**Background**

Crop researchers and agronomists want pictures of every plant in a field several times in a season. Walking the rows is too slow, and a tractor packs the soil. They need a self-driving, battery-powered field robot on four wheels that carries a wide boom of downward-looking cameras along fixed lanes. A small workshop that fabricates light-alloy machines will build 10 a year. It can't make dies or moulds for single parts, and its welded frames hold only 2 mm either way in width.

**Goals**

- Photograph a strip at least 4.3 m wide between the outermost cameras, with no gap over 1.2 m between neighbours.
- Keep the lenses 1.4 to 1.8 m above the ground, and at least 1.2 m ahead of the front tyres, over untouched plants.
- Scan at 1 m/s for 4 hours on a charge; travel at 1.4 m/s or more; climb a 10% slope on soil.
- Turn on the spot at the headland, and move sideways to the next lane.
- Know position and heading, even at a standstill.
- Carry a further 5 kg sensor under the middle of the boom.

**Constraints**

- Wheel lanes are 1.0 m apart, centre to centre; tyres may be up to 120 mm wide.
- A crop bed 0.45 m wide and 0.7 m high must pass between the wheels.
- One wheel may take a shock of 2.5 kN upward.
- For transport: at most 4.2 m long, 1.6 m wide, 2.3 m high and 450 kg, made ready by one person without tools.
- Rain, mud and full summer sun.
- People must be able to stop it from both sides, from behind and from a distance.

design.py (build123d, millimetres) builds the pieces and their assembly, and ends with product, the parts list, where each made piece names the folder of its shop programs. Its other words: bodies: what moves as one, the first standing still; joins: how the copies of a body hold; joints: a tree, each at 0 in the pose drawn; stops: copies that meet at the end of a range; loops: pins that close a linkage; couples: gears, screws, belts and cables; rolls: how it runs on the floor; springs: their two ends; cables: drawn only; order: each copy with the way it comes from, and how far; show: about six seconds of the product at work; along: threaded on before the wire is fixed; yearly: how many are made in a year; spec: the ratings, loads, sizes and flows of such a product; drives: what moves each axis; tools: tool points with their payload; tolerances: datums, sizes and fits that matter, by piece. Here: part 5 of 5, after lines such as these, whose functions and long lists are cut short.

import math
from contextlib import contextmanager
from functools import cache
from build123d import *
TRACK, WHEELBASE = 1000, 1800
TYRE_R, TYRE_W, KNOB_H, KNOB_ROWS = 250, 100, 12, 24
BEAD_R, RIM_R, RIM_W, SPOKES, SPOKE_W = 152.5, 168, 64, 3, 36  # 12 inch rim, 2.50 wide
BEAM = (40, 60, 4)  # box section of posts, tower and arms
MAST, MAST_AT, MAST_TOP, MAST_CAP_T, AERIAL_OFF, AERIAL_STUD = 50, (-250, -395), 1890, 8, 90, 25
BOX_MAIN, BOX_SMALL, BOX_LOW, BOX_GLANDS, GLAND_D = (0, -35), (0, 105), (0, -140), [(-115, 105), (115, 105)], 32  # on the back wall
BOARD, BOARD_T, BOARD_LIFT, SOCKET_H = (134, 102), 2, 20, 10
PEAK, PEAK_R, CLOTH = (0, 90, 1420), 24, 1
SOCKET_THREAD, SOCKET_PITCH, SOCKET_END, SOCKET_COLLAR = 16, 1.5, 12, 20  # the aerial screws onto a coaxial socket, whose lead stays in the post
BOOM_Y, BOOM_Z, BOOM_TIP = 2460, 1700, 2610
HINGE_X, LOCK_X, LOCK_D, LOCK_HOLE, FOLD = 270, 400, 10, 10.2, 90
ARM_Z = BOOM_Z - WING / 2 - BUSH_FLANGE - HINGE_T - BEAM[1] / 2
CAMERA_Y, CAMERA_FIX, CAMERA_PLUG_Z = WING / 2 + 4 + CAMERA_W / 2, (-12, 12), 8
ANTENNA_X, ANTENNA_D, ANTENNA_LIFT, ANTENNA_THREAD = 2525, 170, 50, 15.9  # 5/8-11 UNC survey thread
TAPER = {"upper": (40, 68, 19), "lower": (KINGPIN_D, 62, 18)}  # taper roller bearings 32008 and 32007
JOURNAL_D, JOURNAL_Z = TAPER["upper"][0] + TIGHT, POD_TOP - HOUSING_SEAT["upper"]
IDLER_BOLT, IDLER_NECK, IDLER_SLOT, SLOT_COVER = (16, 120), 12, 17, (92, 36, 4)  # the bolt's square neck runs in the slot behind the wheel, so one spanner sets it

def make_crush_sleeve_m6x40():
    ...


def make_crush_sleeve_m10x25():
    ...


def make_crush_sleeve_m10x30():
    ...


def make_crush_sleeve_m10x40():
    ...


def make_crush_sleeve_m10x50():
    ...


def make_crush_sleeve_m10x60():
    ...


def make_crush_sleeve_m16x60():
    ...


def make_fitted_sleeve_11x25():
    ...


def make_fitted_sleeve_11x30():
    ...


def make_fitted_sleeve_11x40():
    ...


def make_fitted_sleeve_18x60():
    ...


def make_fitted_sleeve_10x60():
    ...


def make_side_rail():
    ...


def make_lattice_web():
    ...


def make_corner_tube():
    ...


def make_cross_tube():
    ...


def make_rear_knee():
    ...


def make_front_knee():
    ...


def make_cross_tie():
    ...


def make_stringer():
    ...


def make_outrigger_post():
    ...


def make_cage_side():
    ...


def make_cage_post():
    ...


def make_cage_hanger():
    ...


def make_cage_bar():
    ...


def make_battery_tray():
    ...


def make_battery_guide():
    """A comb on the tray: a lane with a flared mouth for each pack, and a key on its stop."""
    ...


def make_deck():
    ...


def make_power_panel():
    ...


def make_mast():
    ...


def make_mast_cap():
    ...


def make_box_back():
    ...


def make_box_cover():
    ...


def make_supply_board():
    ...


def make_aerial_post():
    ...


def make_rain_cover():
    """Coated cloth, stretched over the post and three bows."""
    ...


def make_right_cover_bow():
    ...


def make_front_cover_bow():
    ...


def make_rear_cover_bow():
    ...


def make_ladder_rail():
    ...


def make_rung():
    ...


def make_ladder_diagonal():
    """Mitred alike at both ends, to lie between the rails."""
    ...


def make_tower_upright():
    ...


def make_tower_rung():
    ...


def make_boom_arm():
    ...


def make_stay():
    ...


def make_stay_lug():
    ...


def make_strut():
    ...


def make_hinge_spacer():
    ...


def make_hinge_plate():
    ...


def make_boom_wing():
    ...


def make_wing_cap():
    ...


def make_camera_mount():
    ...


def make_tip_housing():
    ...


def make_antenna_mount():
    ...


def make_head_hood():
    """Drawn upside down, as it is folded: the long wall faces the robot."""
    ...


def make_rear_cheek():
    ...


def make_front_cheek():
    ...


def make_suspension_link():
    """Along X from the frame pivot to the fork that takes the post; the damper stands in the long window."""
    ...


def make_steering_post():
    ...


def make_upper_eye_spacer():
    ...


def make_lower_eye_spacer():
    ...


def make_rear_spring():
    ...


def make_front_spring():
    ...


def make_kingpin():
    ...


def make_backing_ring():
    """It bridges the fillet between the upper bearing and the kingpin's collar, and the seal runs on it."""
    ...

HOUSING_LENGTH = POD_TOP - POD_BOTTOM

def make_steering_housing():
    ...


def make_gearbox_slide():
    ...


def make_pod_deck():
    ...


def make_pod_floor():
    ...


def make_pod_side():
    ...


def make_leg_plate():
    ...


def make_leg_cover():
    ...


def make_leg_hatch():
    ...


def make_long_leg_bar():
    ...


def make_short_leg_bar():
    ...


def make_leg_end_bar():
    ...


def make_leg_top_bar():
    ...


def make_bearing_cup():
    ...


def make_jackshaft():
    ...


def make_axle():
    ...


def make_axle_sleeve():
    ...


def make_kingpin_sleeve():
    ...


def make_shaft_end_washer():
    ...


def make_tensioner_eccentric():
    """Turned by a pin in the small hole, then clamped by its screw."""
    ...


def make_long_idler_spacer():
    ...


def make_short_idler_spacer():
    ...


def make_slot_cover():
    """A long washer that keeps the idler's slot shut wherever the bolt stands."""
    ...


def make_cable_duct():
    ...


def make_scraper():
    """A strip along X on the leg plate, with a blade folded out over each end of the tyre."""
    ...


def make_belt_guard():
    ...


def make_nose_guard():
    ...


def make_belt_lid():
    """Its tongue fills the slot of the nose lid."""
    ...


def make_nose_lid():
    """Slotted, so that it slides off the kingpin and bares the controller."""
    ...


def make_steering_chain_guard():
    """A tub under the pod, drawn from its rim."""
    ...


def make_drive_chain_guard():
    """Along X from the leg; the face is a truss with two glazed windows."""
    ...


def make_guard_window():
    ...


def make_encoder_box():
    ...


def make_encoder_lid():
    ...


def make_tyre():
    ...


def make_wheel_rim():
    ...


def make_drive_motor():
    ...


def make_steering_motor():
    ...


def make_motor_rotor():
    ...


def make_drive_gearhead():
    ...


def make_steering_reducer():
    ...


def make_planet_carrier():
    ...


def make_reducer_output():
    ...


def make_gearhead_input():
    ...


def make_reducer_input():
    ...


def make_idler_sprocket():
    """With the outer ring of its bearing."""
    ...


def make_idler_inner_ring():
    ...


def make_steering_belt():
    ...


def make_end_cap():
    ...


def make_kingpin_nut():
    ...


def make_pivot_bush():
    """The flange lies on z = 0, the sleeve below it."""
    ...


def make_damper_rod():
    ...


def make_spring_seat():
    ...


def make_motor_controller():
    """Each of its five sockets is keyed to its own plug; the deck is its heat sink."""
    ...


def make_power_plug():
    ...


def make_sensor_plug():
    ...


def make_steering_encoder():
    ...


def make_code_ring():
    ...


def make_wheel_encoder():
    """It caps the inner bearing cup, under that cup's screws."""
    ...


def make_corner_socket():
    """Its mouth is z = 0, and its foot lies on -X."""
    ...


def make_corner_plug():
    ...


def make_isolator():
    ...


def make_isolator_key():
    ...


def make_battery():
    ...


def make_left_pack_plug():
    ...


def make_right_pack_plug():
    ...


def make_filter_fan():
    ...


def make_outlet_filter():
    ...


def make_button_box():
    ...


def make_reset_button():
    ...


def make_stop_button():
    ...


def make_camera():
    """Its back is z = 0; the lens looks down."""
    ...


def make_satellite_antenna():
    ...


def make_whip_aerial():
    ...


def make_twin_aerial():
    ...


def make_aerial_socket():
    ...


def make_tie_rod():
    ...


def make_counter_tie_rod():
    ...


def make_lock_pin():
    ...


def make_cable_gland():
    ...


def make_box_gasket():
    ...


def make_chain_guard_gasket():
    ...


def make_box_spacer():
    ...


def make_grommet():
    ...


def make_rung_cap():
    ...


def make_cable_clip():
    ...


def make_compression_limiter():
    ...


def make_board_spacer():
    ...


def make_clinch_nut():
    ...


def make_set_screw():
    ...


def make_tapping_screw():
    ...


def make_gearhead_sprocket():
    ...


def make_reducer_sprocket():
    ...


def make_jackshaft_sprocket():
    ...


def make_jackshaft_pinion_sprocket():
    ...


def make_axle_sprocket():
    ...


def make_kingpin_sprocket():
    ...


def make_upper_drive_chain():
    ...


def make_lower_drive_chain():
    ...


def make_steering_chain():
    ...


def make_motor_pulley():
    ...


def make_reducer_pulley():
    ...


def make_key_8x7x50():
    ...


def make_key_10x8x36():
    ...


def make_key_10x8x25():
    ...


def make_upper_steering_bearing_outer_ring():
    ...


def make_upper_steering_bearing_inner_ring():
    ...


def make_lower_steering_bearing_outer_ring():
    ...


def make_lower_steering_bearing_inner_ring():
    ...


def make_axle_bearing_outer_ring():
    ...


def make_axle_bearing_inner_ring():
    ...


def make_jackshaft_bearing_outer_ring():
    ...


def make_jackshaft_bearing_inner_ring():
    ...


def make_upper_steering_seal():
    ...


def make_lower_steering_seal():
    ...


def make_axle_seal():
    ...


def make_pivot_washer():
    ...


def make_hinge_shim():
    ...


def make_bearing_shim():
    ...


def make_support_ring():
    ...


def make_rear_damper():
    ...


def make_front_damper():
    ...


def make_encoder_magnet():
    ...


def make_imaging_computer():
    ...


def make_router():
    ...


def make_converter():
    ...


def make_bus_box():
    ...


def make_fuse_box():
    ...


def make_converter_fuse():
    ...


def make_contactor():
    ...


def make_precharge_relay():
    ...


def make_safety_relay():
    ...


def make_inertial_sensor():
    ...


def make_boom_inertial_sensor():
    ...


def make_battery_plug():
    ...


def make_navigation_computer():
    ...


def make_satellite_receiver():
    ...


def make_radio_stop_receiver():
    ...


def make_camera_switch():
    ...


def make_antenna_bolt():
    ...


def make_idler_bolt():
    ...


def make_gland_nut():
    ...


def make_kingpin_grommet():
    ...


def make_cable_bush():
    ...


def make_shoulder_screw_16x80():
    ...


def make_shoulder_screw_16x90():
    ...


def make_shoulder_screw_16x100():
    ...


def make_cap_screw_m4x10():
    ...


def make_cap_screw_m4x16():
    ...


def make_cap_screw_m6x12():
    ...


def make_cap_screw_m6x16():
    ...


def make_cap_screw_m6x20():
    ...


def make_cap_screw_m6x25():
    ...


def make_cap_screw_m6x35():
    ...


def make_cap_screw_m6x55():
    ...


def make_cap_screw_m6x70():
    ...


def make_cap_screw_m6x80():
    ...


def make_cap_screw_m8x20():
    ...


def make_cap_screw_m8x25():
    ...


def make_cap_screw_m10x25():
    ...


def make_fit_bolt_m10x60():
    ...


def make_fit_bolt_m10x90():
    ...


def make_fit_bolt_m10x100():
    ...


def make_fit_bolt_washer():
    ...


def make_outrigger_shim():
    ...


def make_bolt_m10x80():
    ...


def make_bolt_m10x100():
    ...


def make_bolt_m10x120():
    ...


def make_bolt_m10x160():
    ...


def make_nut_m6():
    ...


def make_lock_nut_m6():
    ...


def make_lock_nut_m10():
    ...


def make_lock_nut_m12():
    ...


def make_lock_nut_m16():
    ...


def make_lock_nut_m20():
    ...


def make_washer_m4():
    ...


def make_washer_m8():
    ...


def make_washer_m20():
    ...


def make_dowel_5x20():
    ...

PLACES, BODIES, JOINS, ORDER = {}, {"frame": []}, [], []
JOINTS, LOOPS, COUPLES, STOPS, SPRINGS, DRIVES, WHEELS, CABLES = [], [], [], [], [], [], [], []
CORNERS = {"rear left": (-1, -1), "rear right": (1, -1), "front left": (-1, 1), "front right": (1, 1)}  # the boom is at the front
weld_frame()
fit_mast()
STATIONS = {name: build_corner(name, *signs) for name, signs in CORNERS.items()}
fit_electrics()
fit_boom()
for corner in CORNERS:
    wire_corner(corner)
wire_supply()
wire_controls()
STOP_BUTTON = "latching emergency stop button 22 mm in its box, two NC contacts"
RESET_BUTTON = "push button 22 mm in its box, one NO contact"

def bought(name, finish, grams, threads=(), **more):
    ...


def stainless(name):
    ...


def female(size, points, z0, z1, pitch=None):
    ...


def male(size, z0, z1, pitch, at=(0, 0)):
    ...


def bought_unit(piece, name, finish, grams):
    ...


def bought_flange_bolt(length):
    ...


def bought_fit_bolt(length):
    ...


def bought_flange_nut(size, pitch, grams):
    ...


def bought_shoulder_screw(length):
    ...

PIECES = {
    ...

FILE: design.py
    "Camera switch": bought_unit("Camera switch", "eight-port gigabit PoE Ethernet switch 12 V 8 W, IP67", "dark grey paint", 650),
    "Stop button box": bought(STOP_BUTTON, "black plastic", 110),
    "Stop button": bought(STOP_BUTTON, "#e0262c plastic", 30),
    "Reset button box": bought(RESET_BUTTON, "black plastic", 100),
    "Reset button": bought(RESET_BUTTON, "#2a5caa plastic", 15),
    "Camera": bought("PoE camera 4 W with lens tube, IP67", "black paint", 260, female(4, [(x, 0) for x in CAMERA_FIX], 0, -12)),
    "Satellite antenna": bought("GNSS survey antenna, 5/8-11 mount", "white plastic", 450, female(ANTENNA_THREAD, [(0, 0)], 0, 22, 2.3)),
    "Antenna bolt, thread lock": bought("hexagon bolt 5/8-11 UNC x 5 in", "stainless steel", 230, male(ANTENNA_THREAD, 0, -127, 2.3)),
    "Whip aerial": bought("whip aerial 868 MHz, M10 stud", "black plastic", 50, male(10, 0, -AERIAL_STUD, 1.5)),
    "Twin aerial": bought("twin-rod 5G aerial, screw-on coaxial base M16", "black plastic", 90, female(SOCKET_THREAD, [(0, 0)], 0, SOCKET_END + 1, SOCKET_PITCH)),
    "Aerial socket, thread lock": bought("coaxial aerial mount M16 with its lead", "brass", 30, male(SOCKET_THREAD, 0, -SOCKET_END, SOCKET_PITCH) + male(SOCKET_THREAD, CLOTH, SOCKET_END, SOCKET_PITCH)),
    "Tie rod": bought("stainless tie rod 8 x 1865 with left- and right-hand ball eyes, bore 11, and lock nuts, 15 kN", "stainless steel", 830),
    "Counter tie rod": bought("stainless tie rod 8 x 1920 with left- and right-hand ball eyes, bore 11, and lock nuts, 15 kN", "stainless steel", 850),
    "Lock pin": bought("ball lock pin 10x80 with T handle", "stainless steel", 90),
    "Cable gland": bought("multi-hole cable gland M32x1.5", "black plastic", 25, male(GLAND_D, 0, -11, 1.5)),
    "Gland nut": bought("gland lock nut M32x1.5", "black plastic", 6, female(GLAND_D, [(0, 0)], 0, 7, 1.5)),
    "Box gasket": bought("self-adhesive closed-cell EPDM foam strip 10x3", "black rubber", 6, material="foam"),
    "Chain guard gasket": bought("self-adhesive closed-cell EPDM foam strip 10x3, 310 long", "black rubber", 2, material="foam"),
    "Box spacer": bought("spacer washer 4.5x12x1.5", "aluminium", 0.4),
    "Grommet": bought("grommet 25x32x3", "black rubber", 5, material="rubber EPDM"),
    "Kingpin grommet": bought("cable grommet sleeve 15x18x10", "black rubber", 2, material="rubber EPDM"),
    "Cable bush": bought("cable grommet sleeve 26x30x10", "black rubber", 4, material="rubber EPDM"),
    "Compression limiter": bought("headed compression limiter sleeve for M6, 10 long", "brass", 2),
    "Rung cap": bought("ribbed tube cap for 25 x 2 tube", "#c8ccd0 plastic", 3, material="LDPE"),
    "Cable clip": bought("bonded cable tie mount with its tie", "black plastic", 2),
    "Board spacer": bought("hexagon spacer M4x20", "stainless steel", 5, female(4, [(0, 0)], 0, BOARD_LIFT)),
    "Shoulder screw 16x80": bought_shoulder_screw(80),
    "Shoulder screw 16x90": bought_shoulder_screw(90),
    "Shoulder screw 16x100": bought_shoulder_screw(100),
    "Cap screw M4x10, thread lock": stainless("ISO4762 M4x10"),
    "Cap screw M4x16, thread lock": stainless("ISO4762 M4x16"),
    "Cap screw M6x12, thread lock": stainless("ISO4762 M6x12"),
    "Cap screw M6x16, thread lock": stainless("ISO4762 M6x16"),
    "Cap screw M6x20, thread lock": stainless("ISO4762 M6x20"),
    "Cap screw M6x25, thread lock": stainless("ISO4762 M6x25"),
    "Cap screw M6x35": stainless("ISO4762 M6x35"),
    "Cap screw M6x55": stainless("ISO4762 M6x55"),
    "Cap screw M6x70, thread lock": stainless("ISO4762 M6x70"),
    "Cap screw M6x80, thread lock": stainless("ISO4762 M6x80"),
    "Cap screw M8x20, thread lock": stainless("ISO4762 M8x20"),
    "Cap screw M8x25, thread lock": stainless("ISO4762 M8x25"),
    "Cap screw M10x25, thread lock": stainless("ISO4762 M10x25"),
    "Bolt M10x80": bought_flange_bolt(80),
    "Bolt M10x100": bought_flange_bolt(100),
    "Bolt M10x120": bought_flange_bolt(120),
    "Bolt M10x160": bought_flange_bolt(160),
    "Fit bolt M10x60": bought_fit_bolt(60),
    "Fit bolt M10x90": bought_fit_bolt(90),
    "Fit bolt M10x100": bought_fit_bolt(100),
    "Fit bolt washer": bought("washer 11.5x22x2", "zinc steel", 4),
    "Outrigger shim": bought("pack of shim washers 11.5x22x0.5, about 2.5 thick", "stainless steel", 5),
    "Idler bolt": bought("cup square bolt DIN 603 M16x120, 8.8, zinc flake", "zinc steel", 235, male(IDLER_BOLT[0], 38 - IDLER_BOLT[1], -IDLER_BOLT[1], 2)),
    "Set screw M6x8, thread lock": stainless("ISO4026 M6x8"),
    "Tapping screw": stainless("TAPPING 4.8x16"),
    "Nut M6": stainless("ISO4032 M6"),
    "Lock nut M6": bought_flange_nut(6, 1, 4),
    "Lock nut M10": bought_flange_nut(10, 1.5, 13),
    "Lock nut M12": bought_flange_nut(12, 1.75, 22),
    "Lock nut M16": bought_flange_nut(16, 2, 48),
    "Lock nut M20": stainless("ISO7040 M20"),
    "Clinch nut M4": stainless("CLINCH M4"),
    "Washer M4": stainless("ISO7089 M4"),
    "Washer M8": stainless("ISO7089 M8"),
    "Washer M20": stainless("ISO7089 M20"),
    "Dowel 5x20": {"bought": "ISO2338 5x20"},
}


def copies(name, piece):
    return [place * piece for place in PLACES[name]]


def everyone(joint, value):
    return {f"{name} {joint}": value for name in CORNERS}


SPIN = round(math.degrees(math.atan2(WHEELBASE, TRACK)))
# A rear pod's tail comes within a hand's gap of 100 of the cage only past this angle inboard. In work the controller goes no further: it takes the tail outboard
# and reverses the wheel, which gives every heading. The rest of the range is run only at creep speed while the radio's enabling switch is held
REAR_INBOARD = 15
SHOW = [
    {"move": {"roll": 1200}, "seconds": 2},  # scans a lane
    {"move": {f"{name} suspension": 9 for name, (sx, sy) in CORNERS.items() if sx == sy}, "seconds": 0.7},  # rides over clods
    {"move": everyone("suspension", 0), "seconds": 0.5},
    {"move": {f"{name} steering": sx * sy * SPIN for name, (sx, sy) in CORNERS.items()}, "seconds": 1},  # set to turn on the spot
    {"move": {f"{name} steering": sx * sy * 90 for name, (sx, sy) in CORNERS.items()}, "seconds": 0.8},  # set to crab to the next lane, all tails outboard
    {"move": {f"{name} steering": 45 if sy > 0 else -REAR_INBOARD for name, (sx, sy) in CORNERS.items()}, "seconds": 2},  # set to turn on both axles
    {"move": everyone("steering", 0), "seconds": 0.8},
    {"move": {"roll": 0}, "seconds": 2},
    {"move": {"left lock pin": 100, "right lock pin": 100}, "seconds": 0.4},  # folds for the road
    {"move": {"left wing fold": FOLD, "right wing fold": FOLD}, "seconds": 1.5},
    {"move": {"left lock pin": 0, "right lock pin": 0}, "seconds": 0.4},
]

if __name__ == "__main__":
    assembly = Compound(children=[
        *copies("Side rail", make_side_rail()),  # Side rail
        *copies("Lattice web", make_lattice_web()),  # Lattice web
        *copies("Corner tube", make_corner_tube()),  # Corner tube
        *copies("Cross tube", make_cross_tube()),  # Cross tube
        *copies("Rear knee", make_rear_knee()),  # Rear knee
        *copies("Front knee", make_front_knee()),  # Front knee
        *copies("Cross tie", make_cross_tie()),  # Cross tie
        *copies("Stringer", make_stringer()),  # Stringer
        *copies("Outrigger post", make_outrigger_post()),  # Outrigger post
        *copies("Cage side", make_cage_side()),  # Cage side
        *copies("Cage post", make_cage_post()),  # Cage post
        *copies("Cage hanger", make_cage_hanger()),  # Cage hanger
        *copies("Cage bar", make_cage_bar()),  # Cage bar
        *copies("Crush sleeve M6x40", make_crush_sleeve_m6x40()),  # Crush sleeve M6x40
        *copies("Crush sleeve M10x25", make_crush_sleeve_m10x25()),  # Crush sleeve M10x25
        *copies("Crush sleeve M10x30", make_crush_sleeve_m10x30()),  # Crush sleeve M10x30
        *copies("Crush sleeve M10x40", make_crush_sleeve_m10x40()),  # Crush sleeve M10x40
        *copies("Crush sleeve M10x50", make_crush_sleeve_m10x50()),  # Crush sleeve M10x50
        *copies("Crush sleeve M10x60", make_crush_sleeve_m10x60()),  # Crush sleeve M10x60
        *copies("Crush sleeve M16x60", make_crush_sleeve_m16x60()),  # Crush sleeve M16x60
        *copies("Fitted sleeve 11x25", make_fitted_sleeve_11x25()),  # Fitted sleeve 11x25
        *copies("Fitted sleeve 11x30", make_fitted_sleeve_11x30()),  # Fitted sleeve 11x30
        *copies("Fitted sleeve 11x40", make_fitted_sleeve_11x40()),  # Fitted sleeve 11x40
        *copies("Fitted sleeve 18x60", make_fitted_sleeve_18x60()),  # Fitted sleeve 18x60
        *copies("Fitted sleeve 10x60", make_fitted_sleeve_10x60()),  # Fitted sleeve 10x60
        *copies("Battery tray", make_battery_tray()),  # Battery tray
        *copies("Battery guide", make_battery_guide()),  # Battery guide
        *copies("Deck", make_deck()),  # Deck
        *copies("Power panel", make_power_panel()),  # Power panel
        *copies("Mast", make_mast()),  # Mast
        *copies("Mast cap", make_mast_cap()),  # Mast cap
        *copies("Box back", make_box_back()),  # Box back
        *copies("Box cover", make_box_cover()),  # Box cover
        *copies("Supply board", make_supply_board()),  # Supply board
        *copies("Aerial post", make_aerial_post()),  # Aerial post
        *copies("Rain cover", make_rain_cover()),  # Rain cover
        *copies("Right cover bow", make_right_cover_bow()),  # Right cover bow
        *copies("Front cover bow", make_front_cover_bow()),  # Front cover bow
        *copies("Rear cover bow", make_rear_cover_bow()),  # Rear cover bow
        *copies("Ladder rail", make_ladder_rail()),  # Ladder rail
        *copies("Rung", make_rung()),  # Rung
        *copies("Ladder diagonal", make_ladder_diagonal()),  # Ladder diagonal
        *copies("Tower upright", make_tower_upright()),  # Tower upright
        *copies("Tower rung", make_tower_rung()),  # Tower rung
        *copies("Boom arm", make_boom_arm()),  # Boom arm
        *copies("Stay", make_stay()),  # Stay
        *copies("Strut", make_strut()),  # Strut
        *copies("Stay lug", make_stay_lug()),  # Stay lug
        *copies("Hinge spacer", make_hinge_spacer()),  # Hinge spacer
        *copies("Hinge plate", make_hinge_plate()),  # Hinge plate
        *copies("Boom wing", make_boom_wing()),  # Boom wing
        *copies("Wing cap", make_wing_cap()),  # Wing cap
        *copies("Camera mount", make_camera_mount()),  # Camera mount
        *copies("Tip housing", make_tip_housing()),  # Tip housing
        *copies("Antenna mount", make_antenna_mount()),  # Antenna mount
        *copies("Head hood", make_head_hood()),  # Head hood
        *copies("Rear cheek", make_rear_cheek()),  # Rear cheek
        *copies("Front cheek", make_front_cheek()),  # Front cheek
        *copies("Suspension link", make_suspension_link()),  # Suspension link
        *copies("Steering post", make_steering_post()),  # Steering post
        *copies("Upper eye spacer", make_upper_eye_spacer()),  # Upper eye spacer
        *copies("Lower eye spacer", make_lower_eye_spacer()),  # Lower eye spacer
        *copies("Rear spring", make_rear_spring()),  # Rear spring
        *copies("Front spring", make_front_spring()),  # Front spring
        *copies("Kingpin", make_kingpin()),  # Kingpin
        *copies("Backing ring", make_backing_ring()),  # Backing ring
        *copies("Steering housing", make_steering_housing()),  # Steering housing
        *copies("Pod deck", make_pod_deck()),  # Pod deck
        *copies("Pod floor", make_pod_floor()),  # Pod floor
        *copies("Pod side", make_pod_side()),  # Pod side
        *copies("Leg plate", make_leg_plate()),  # Leg plate
        *copies("Leg cover", make_leg_cover()),  # Leg cover
        *copies("Long leg bar", make_long_leg_bar()),  # Long leg bar
        *copies("Short leg bar", make_short_leg_bar()),  # Short leg bar
        *copies("Leg end bar", make_leg_end_bar()),  # Leg end bar

        *copies("Leg top bar", make_leg_top_bar()),  # Leg top bar
        *copies("Bearing cup", make_bearing_cup()),  # Bearing cup
        *copies("Jackshaft", make_jackshaft()),  # Jackshaft
        *copies("Axle", make_axle()),  # Axle
        *copies("Axle sleeve", make_axle_sleeve()),  # Axle sleeve
        *copies("Kingpin sleeve", make_kingpin_sleeve()),  # Kingpin sleeve
        *copies("Shaft end washer", make_shaft_end_washer()),  # Shaft end washer
        *copies("Tensioner eccentric", make_tensioner_eccentric()),  # Tensioner eccentric
        *copies("Gearbox slide", make_gearbox_slide()),  # Gearbox slide
        *copies("Long idler spacer", make_long_idler_spacer()),  # Long idler spacer
        *copies("Short idler spacer", make_short_idler_spacer()),  # Short idler spacer
        *copies("Slot cover", make_slot_cover()),  # Slot cover
        *copies("Leg hatch", make_leg_hatch()),  # Leg hatch
        *copies("Cable duct", make_cable_duct()),  # Cable duct
        *copies("Scraper", make_scraper()),  # Scraper
        *copies("Belt guard", make_belt_guard()),  # Belt guard
        *copies("Nose guard", make_nose_guard()),  # Nose guard
        *copies("Belt lid", make_belt_lid()),  # Belt lid
        *copies("Nose lid", make_nose_lid()),  # Nose lid
        *copies("Steering chain guard", make_steering_chain_guard()),  # Steering chain guard
        *copies("Drive chain guard", make_drive_chain_guard()),  # Drive chain guard
        *copies("Guard window", make_guard_window()),  # Guard window
        *copies("Encoder box", make_encoder_box()),  # Encoder box
        *copies("Encoder lid", make_encoder_lid()),  # Encoder lid
        *copies("Tyre", make_tyre()),  # Tyre
        *copies("Wheel rim", make_wheel_rim()),  # Wheel rim
        *copies("Drive motor", make_drive_motor()),  # Drive motor
        *copies("Drive motor rotor", make_motor_rotor()),  # Drive motor rotor
        *copies("Steering motor", make_steering_motor()),  # Steering motor
        *copies("Steering motor rotor", make_motor_rotor()),  # Steering motor rotor
        *copies("Drive gearhead", make_drive_gearhead()),  # Drive gearhead
        *copies("Drive gearhead output", make_planet_carrier()),  # Drive gearhead output
        *copies("Drive gearhead input", make_gearhead_input()),  # Drive gearhead input
        *copies("Steering reducer", make_steering_reducer()),  # Steering reducer
        *copies("Steering reducer output", make_reducer_output()),  # Steering reducer output
        *copies("Steering reducer input", make_reducer_input()),  # Steering reducer input
        *copies("Gearhead sprocket", make_gearhead_sprocket()),  # Gearhead sprocket
        *copies("Reducer sprocket", make_reducer_sprocket()),  # Reducer sprocket
        *copies("Jackshaft sprocket", make_jackshaft_sprocket()),  # Jackshaft sprocket
        *copies("Jackshaft pinion sprocket", make_jackshaft_pinion_sprocket()),  # Jackshaft pinion sprocket
        *copies("Axle sprocket", make_axle_sprocket()),  # Axle sprocket
        *copies("Kingpin sprocket", make_kingpin_sprocket()),  # Kingpin sprocket
        *copies("Idler sprocket", make_idler_sprocket()),  # Idler sprocket
        *copies("Idler inner ring", make_idler_inner_ring()),  # Idler inner ring
        *copies("Upper drive chain", make_upper_drive_chain()),  # Upper drive chain
        *copies("Lower drive chain", make_lower_drive_chain()),  # Lower drive chain
        *copies("Steering chain", make_steering_chain()),  # Steering chain
        *copies("Motor pulley", make_motor_pulley()),  # Motor pulley
        *copies("Reducer pulley", make_reducer_pulley()),  # Reducer pulley
        *copies("Steering belt", make_steering_belt()),  # Steering belt
        *copies("Key 8x7x50", make_key_8x7x50()),  # Key 8x7x50
        *copies("Key 10x8x36", make_key_10x8x36()),  # Key 10x8x36
        *copies("Key 10x8x25", make_key_10x8x25()),  # Key 10x8x25
        *copies("Upper steering bearing outer ring", make_upper_steering_bearing_outer_ring()),  # Upper steering bearing outer ring
        *copies("Upper steering bearing inner ring", make_upper_steering_bearing_inner_ring()),  # Upper steering bearing inner ring
        *copies("Lower steering bearing outer ring", make_lower_steering_bearing_outer_ring()),  # Lower steering bearing outer ring
        *copies("Lower steering bearing inner ring", make_lower_steering_bearing_inner_ring()),  # Lower steering bearing inner ring
        *copies("Axle bearing outer ring", make_axle_bearing_outer_ring()),  # Axle bearing outer ring
        *copies("Axle bearing inner ring", make_axle_bearing_inner_ring()),  # Axle bearing inner ring
        *copies("Jackshaft bearing outer ring", make_jackshaft_bearing_outer_ring()),  # Jackshaft bearing outer ring
        *copies("Jackshaft bearing inner ring", make_jackshaft_bearing_inner_ring()),  # Jackshaft bearing inner ring
        *copies("Upper steering seal", make_upper_steering_seal()),  # Upper steering seal
        *copies("Lower steering seal", make_lower_steering_seal()),  # Lower steering seal
        *copies("Axle seal", make_axle_seal()),  # Axle seal
        *copies("End cap", make_end_cap()),  # End cap
        *copies("Kingpin nut", make_kingpin_nut()),  # Kingpin nut
        *copies("Pivot bush", make_pivot_bush()),  # Pivot bush
        *copies("Pivot washer", make_pivot_washer()),  # Pivot washer
        *copies("Hinge shim", make_hinge_shim()),  # Hinge shim
        *copies("Bearing shim", make_bearing_shim()),  # Bearing shim
        *copies("Support ring", make_support_ring()),  # Support ring
        *copies("Rear damper", make_rear_damper()),  # Rear damper
        *copies("Rear damper rod", make_damper_rod()),  # Rear damper rod
        *copies("Front damper", make_front_damper()),  # Front damper
        *copies("Front damper rod", make_damper_rod()),  # Front damper rod
        *copies("Spring seat", make_spring_seat()),  # Spring seat
        *copies("Motor controller", make_motor_controller()),  # Motor controller
        *copies("Power plug", make_power_plug()),  # Power plug
        *copies("Sensor plug", make_sensor_plug()),  # Sensor plug
        *copies("Steering encoder", make_steering_encoder()),  # Steering encoder
        *copies("Code ring", make_code_ring()),  # Code ring
        *copies("Corner socket", make_corner_socket()),  # Corner socket
        *copies("Corner plug", make_corner_plug()),  # Corner plug
        *copies("Wheel encoder", make_wheel_encoder()),  # Wheel encoder
        *copies("Encoder magnet", make_encoder_magnet()),  # Encoder magnet
        *copies("Battery", make_battery()),  # Battery
        *copies("Left pack plug", make_left_pack_plug()),  # Left pack plug
        *copies("Right pack plug", make_right_pack_plug()),  # Right pack plug
        *copies("Filter fan", make_filter_fan()),  # Filter fan
        *copies("Outlet filter", make_outlet_filter()),  # Outlet filter
        *copies("Imaging computer", make_imaging_computer()),  # Imaging computer
        *copies("Router", make_router()),  # Router
        *copies("Converter", make_converter()),  # Converter
        *copies("Bus box", make_bus_box()),  # Bus box
        *copies("Fuse box", make_fuse_box()),  # Fuse box
        *copies("Converter fuse", make_converter_fuse()),  # Converter fuse
        *copies("Contactor", make_contactor()),  # Contactor
        *copies("Precharge relay", make_precharge_relay()),  # Precharge relay
        *copies("Safety relay", make_safety_relay()),  # Safety relay
        *copies("Inertial sensor", make_inertial_sensor()),  # Inertial sensor
        *copies("Boom inertial sensor", make_boom_inertial_sensor()),  # Boom inertial sensor
        *copies("Isolator", make_isolator()),  # Isolator
        *copies("Isolator key", make_isolator_key()),  # Isolator key
        *copies("Battery plug", make_battery_plug()),  # Battery plug
        *copies("Navigation computer", make_navigation_computer()),  # Navigation computer
        *copies("Satellite receiver", make_satellite_receiver()),  # Satellite receiver
        *copies("Radio stop receiver", make_radio_stop_receiver()),  # Radio stop receiver
        *copies("Camera switch", make_camera_switch()),  # Camera switch
        *copies("Stop button box", make_button_box()),  # Stop button box
        *copies("Stop button", make_stop_button()),  # Stop button
        *copies("Reset button box", make_button_box()),  # Reset button box
        *copies("Reset button", make_reset_button()),  # Reset button
        *copies("Camera", make_camera()),  # Camera
        *copies("Satellite antenna", make_satellite_antenna()),  # Satellite antenna
        *copies("Antenna bolt, thread lock", make_antenna_bolt()),  # Antenna bolt, thread lock
        *copies("Whip aerial", make_whip_aerial()),  # Whip aerial
        *copies("Twin aerial", make_twin_aerial()),  # Twin aerial
        *copies("Aerial socket, thread lock", make_aerial_socket()),  # Aerial socket, thread lock
        *copies("Tie rod", make_tie_rod()),  # Tie rod
        *copies("Counter tie rod", make_counter_tie_rod()),  # Counter tie rod
        *copies("Lock pin", make_lock_pin()),  # Lock pin
        *copies("Cable gland", make_cable_gland()),  # Cable gland
        *copies("Gland nut", make_gland_nut()),  # Gland nut
        *copies("Box gasket", make_box_gasket()),  # Box gasket
        *copies("Chain guard gasket", make_chain_guard_gasket()),  # Chain guard gasket
        *copies("Box spacer", make_box_spacer()),  # Box spacer
        *copies("Grommet", make_grommet()),  # Grommet
        *copies("Kingpin grommet", make_kingpin_grommet()),  # Kingpin grommet
        *copies("Cable bush", make_cable_bush()),  # Cable bush
        *copies("Compression limiter", make_compression_limiter()),  # Compression limiter
        *copies("Rung cap", make_rung_cap()),  # Rung cap
        *copies("Cable clip", make_cable_clip()),  # Cable clip
        *copies("Board spacer", make_board_spacer()),  # Board spacer
        *copies("Shoulder screw 16x80", make_shoulder_screw_16x80()),  # Shoulder screw 16x80
        *copies("Shoulder screw 16x90", make_shoulder_screw_16x90()),  # Shoulder screw 16x90
        *copies("Shoulder screw 16x100", make_shoulder_screw_16x100()),  # Shoulder screw 16x100
        *copies("Cap screw M4x10, thread lock", make_cap_screw_m4x10()),  # Cap screw M4x10, thread lock
        *copies("Cap screw M4x16, thread lock", make_cap_screw_m4x16()),  # Cap screw M4x16, thread lock
        *copies("Cap screw M6x12, thread lock", make_cap_screw_m6x12()),  # Cap screw M6x12, thread lock
        *copies("Cap screw M6x16, thread lock", make_cap_screw_m6x16()),  # Cap screw M6x16, thread lock
        *copies("Cap screw M6x20, thread lock", make_cap_screw_m6x20()),  # Cap screw M6x20, thread lock
        *copies("Cap screw M6x25, thread lock", make_cap_screw_m6x25()),  # Cap screw M6x25, thread lock
        *copies("Cap screw M6x35", make_cap_screw_m6x35()),  # Cap screw M6x35
        *copies("Cap screw M6x55", make_cap_screw_m6x55()),  # Cap screw M6x55
        *copies("Cap screw M6x70, thread lock", make_cap_screw_m6x70()),  # Cap screw M6x70, thread lock
        *copies("Cap screw M6x80, thread lock", make_cap_screw_m6x80()),  # Cap screw M6x80, thread lock
        *copies("Cap screw M8x20, thread lock", make_cap_screw_m8x20()),  # Cap screw M8x20, thread lock
        *copies("Cap screw M8x25, thread lock", make_cap_screw_m8x25()),  # Cap screw M8x25, thread lock
        *copies("Cap screw M10x25, thread lock", make_cap_screw_m10x25()),  # Cap screw M10x25, thread lock
        *copies("Bolt M10x80", make_bolt_m10x80()),  # Bolt M10x80
        *copies("Bolt M10x100", make_bolt_m10x100()),  # Bolt M10x100
        *copies("Bolt M10x120", make_bolt_m10x120()),  # Bolt M10x120
        *copies("Bolt M10x160", make_bolt_m10x160()),  # Bolt M10x160
        *copies("Fit bolt M10x60", make_fit_bolt_m10x60()),  # Fit bolt M10x60
        *copies("Fit bolt M10x90", make_fit_bolt_m10x90()),  # Fit bolt M10x90
        *copies("Fit bolt M10x100", make_fit_bolt_m10x100()),  # Fit bolt M10x100
        *copies("Fit bolt washer", make_fit_bolt_washer()),  # Fit bolt washer
        *copies("Outrigger shim", make_outrigger_shim()),  # Outrigger shim
        *copies("Idler bolt", make_idler_bolt()),  # Idler bolt
        *copies("Set screw M6x8, thread lock", make_set_screw()),  # Set screw M6x8, thread lock
        *copies("Tapping screw", make_tapping_screw()),  # Tapping screw
        *copies("Nut M6", make_nut_m6()),  # Nut M6
        *copies("Lock nut M6", make_lock_nut_m6()),  # Lock nut M6
        *copies("Lock nut M10", make_lock_nut_m10()),  # Lock nut M10
        *copies("Lock nut M12", make_lock_nut_m12()),  # Lock nut M12
        *copies("Lock nut M16", make_lock_nut_m16()),  # Lock nut M16
        *copies("Lock nut M20", make_lock_nut_m20()),  # Lock nut M20
        *copies("Clinch nut M4", make_clinch_nut()),  # Clinch nut M4
        *copies("Washer M4", make_washer_m4()),  # Washer M4
        *copies("Washer M8", make_washer_m8()),  # Washer M8
        *copies("Washer M20", make_washer_m20()),  # Washer M20
        *copies("Dowel 5x20", make_dowel_5x20()),  # Dowel 5x20
    ])

product = {
    "name": "Agricultural field robot with camera boom",
    "yearly": 10,
    "pieces": PIECES,
    "bodies": BODIES,
    "joins": JOINS,
    "joints": JOINTS,
    "loops": LOOPS,
    "couples": COUPLES,
    "stops": STOPS,
    "springs": SPRINGS,
    "drives": DRIVES,
    "rolls": {"along": [0, 1, 0], "wheels": WHEELS},
    "tools": [{"on": "Hinge plate-1", "at": [0, BOOM_Y, ARM_Z + BEAM[1] / 2], "payload_kg": 5}],  # a further sensor under the middle of the boom
    # Rails
    #   48 V battery: two 35 Ah packs in parallel, each by its own plug, 16 mm2 pair and 70 A fuse; 25 mm2 on through the isolator
    #   48 V logic: from the isolator, ahead of the contactor, through a 3 A fuse and the bus box; the 0.5 mm2 lead amid each corner's loom.
    #     It feeds each controller's processor, gate drivers, encoders and steering brake: 15 W a corner, 1.3 A in all
    #   48 V drives: contactor and bus box, 120 A at peak; a 40 A fuse, a 6 mm2 pair and a 50 A plug to each corner, 30 A at peak.
    #     At rest only the power stages' 8 mF and 1 W of bleeders hang on it. The precharge relay fills them through 22 ohm, 2.5 A at most, toward 98.7%
    #     of an empty pack's 42 V, and lets the contactor close at 95%, after 0.6 s
    #   12 V: converter, fed from the isolator through a 10 A fuse; 20 A, 15 A drawn; the yellow lead to the supply board, then a fused grey pair to each load, the fan too
    #   5 V for the encoders: from each controller's logic supply, 0.3 A; 48 V PoE for cameras and the boom's inertial sensor: from the hub, 0.5 A
    # At each corner, on its two-channel controller, which has CAN from the navigation computer by way of the bus box
    #   drive motor, its brake and encoder: channel 1, an 11 mm hybrid cable with 2.5 mm2 phases; 12 A, 25 A at peak
    #   steering motor, its brake and multi-turn encoder: channel 2, a 9 mm hybrid cable with 1 mm2 phases; 5.5 A, 11 A at peak
    #   wheel encoder: first auxiliary input, the red lead down the leg; steering encoder on the kingpin: second, the grey lead under the nose lid.
    #     Both steering encoders know their angle at switch-on, so nothing is homed; if they differ by 2 degrees the controller stops
    # Stop: four buttons and the radio stop lie in series in both channels of the safety relay, which stays off until its reset button is pressed and let go.
    #   Its instant contacts open both safe inputs of every controller, by the thin red lead: that cuts all motors' torque and the four wheel brakes' coils, whatever the bus holds.
    #   The steering brakes stay lifted on the logic feed, so that a stopped pod can be pushed aside by hand; they close when the isolator is opened.
    #   Its delayed contacts drop the contactor 1 s later; the mirror contact, in the coil's lead, bars the reset if it has welded.
    #   One grey lead takes the stop's state to the navigation computer and brings its enable; the computers stay on.
    #   To tow a dead robot, the brakes are lifted by the knobs on the motors.
    # Cameras: Ethernet to the hub in the head, and on to the router and the imaging computers. Antennas and aerials: coaxial leads to their receivers.
    # The scans are located by the antennas and by the inertial sensor between the wings, which rolls with them; the one in the right box serves the driving.
    "cables": CABLES,
    "tolerances": {  # bearing seats are drawn at the middle of their band
        "Kingpin": {"features": [{"at": [JOURNAL_D / 2, 0, JOURNAL_Z + TAPER["upper"][2] / 2], "size": "js6", "ra": 0.8}]},
        "Steering housing": {"features": [{"at": [0, 0, z], "size": "JS7"} for z in (TAPER["lower"][2], HOUSING_LENGTH - TAPER["upper"][2])]},
        "Bearing cup": {"features": [{"at": [0, 0, 0], "size": "JS7"}]},
        # The loose plate and cover have only pilots for the dowels, and deck, floor and bars no holes at all. They are drilled and reamed through both pieces
        # once these are screwed up square, the cover centred on both shafts by setting rings
        "together": [["Leg plate", "Pod deck"], ["Leg plate", "Pod floor"], *[[plate, bar] for plate in ("Leg plate", "Leg cover") for bar in ("Long leg bar", "Short leg bar")]],
    },
    "order": ORDER,
    "show": SHOW,
    "spec": {
        "grams": 350000,
        "volts": 48, "watts": 730, "run_hours": 4, "use": "vehicle, outdoor",  # 480 W to roll over soil at 1 m/s, 190 W for the electronics, 60 W on the logic feed
        "loads": [{"on": "Wheel rim-1", "newtons": 2500, "way": [0, 0, 1], "at": [-TRACK / 2, -WHEELBASE / 2, TYRE_R - RIM_R]}],
    },
}
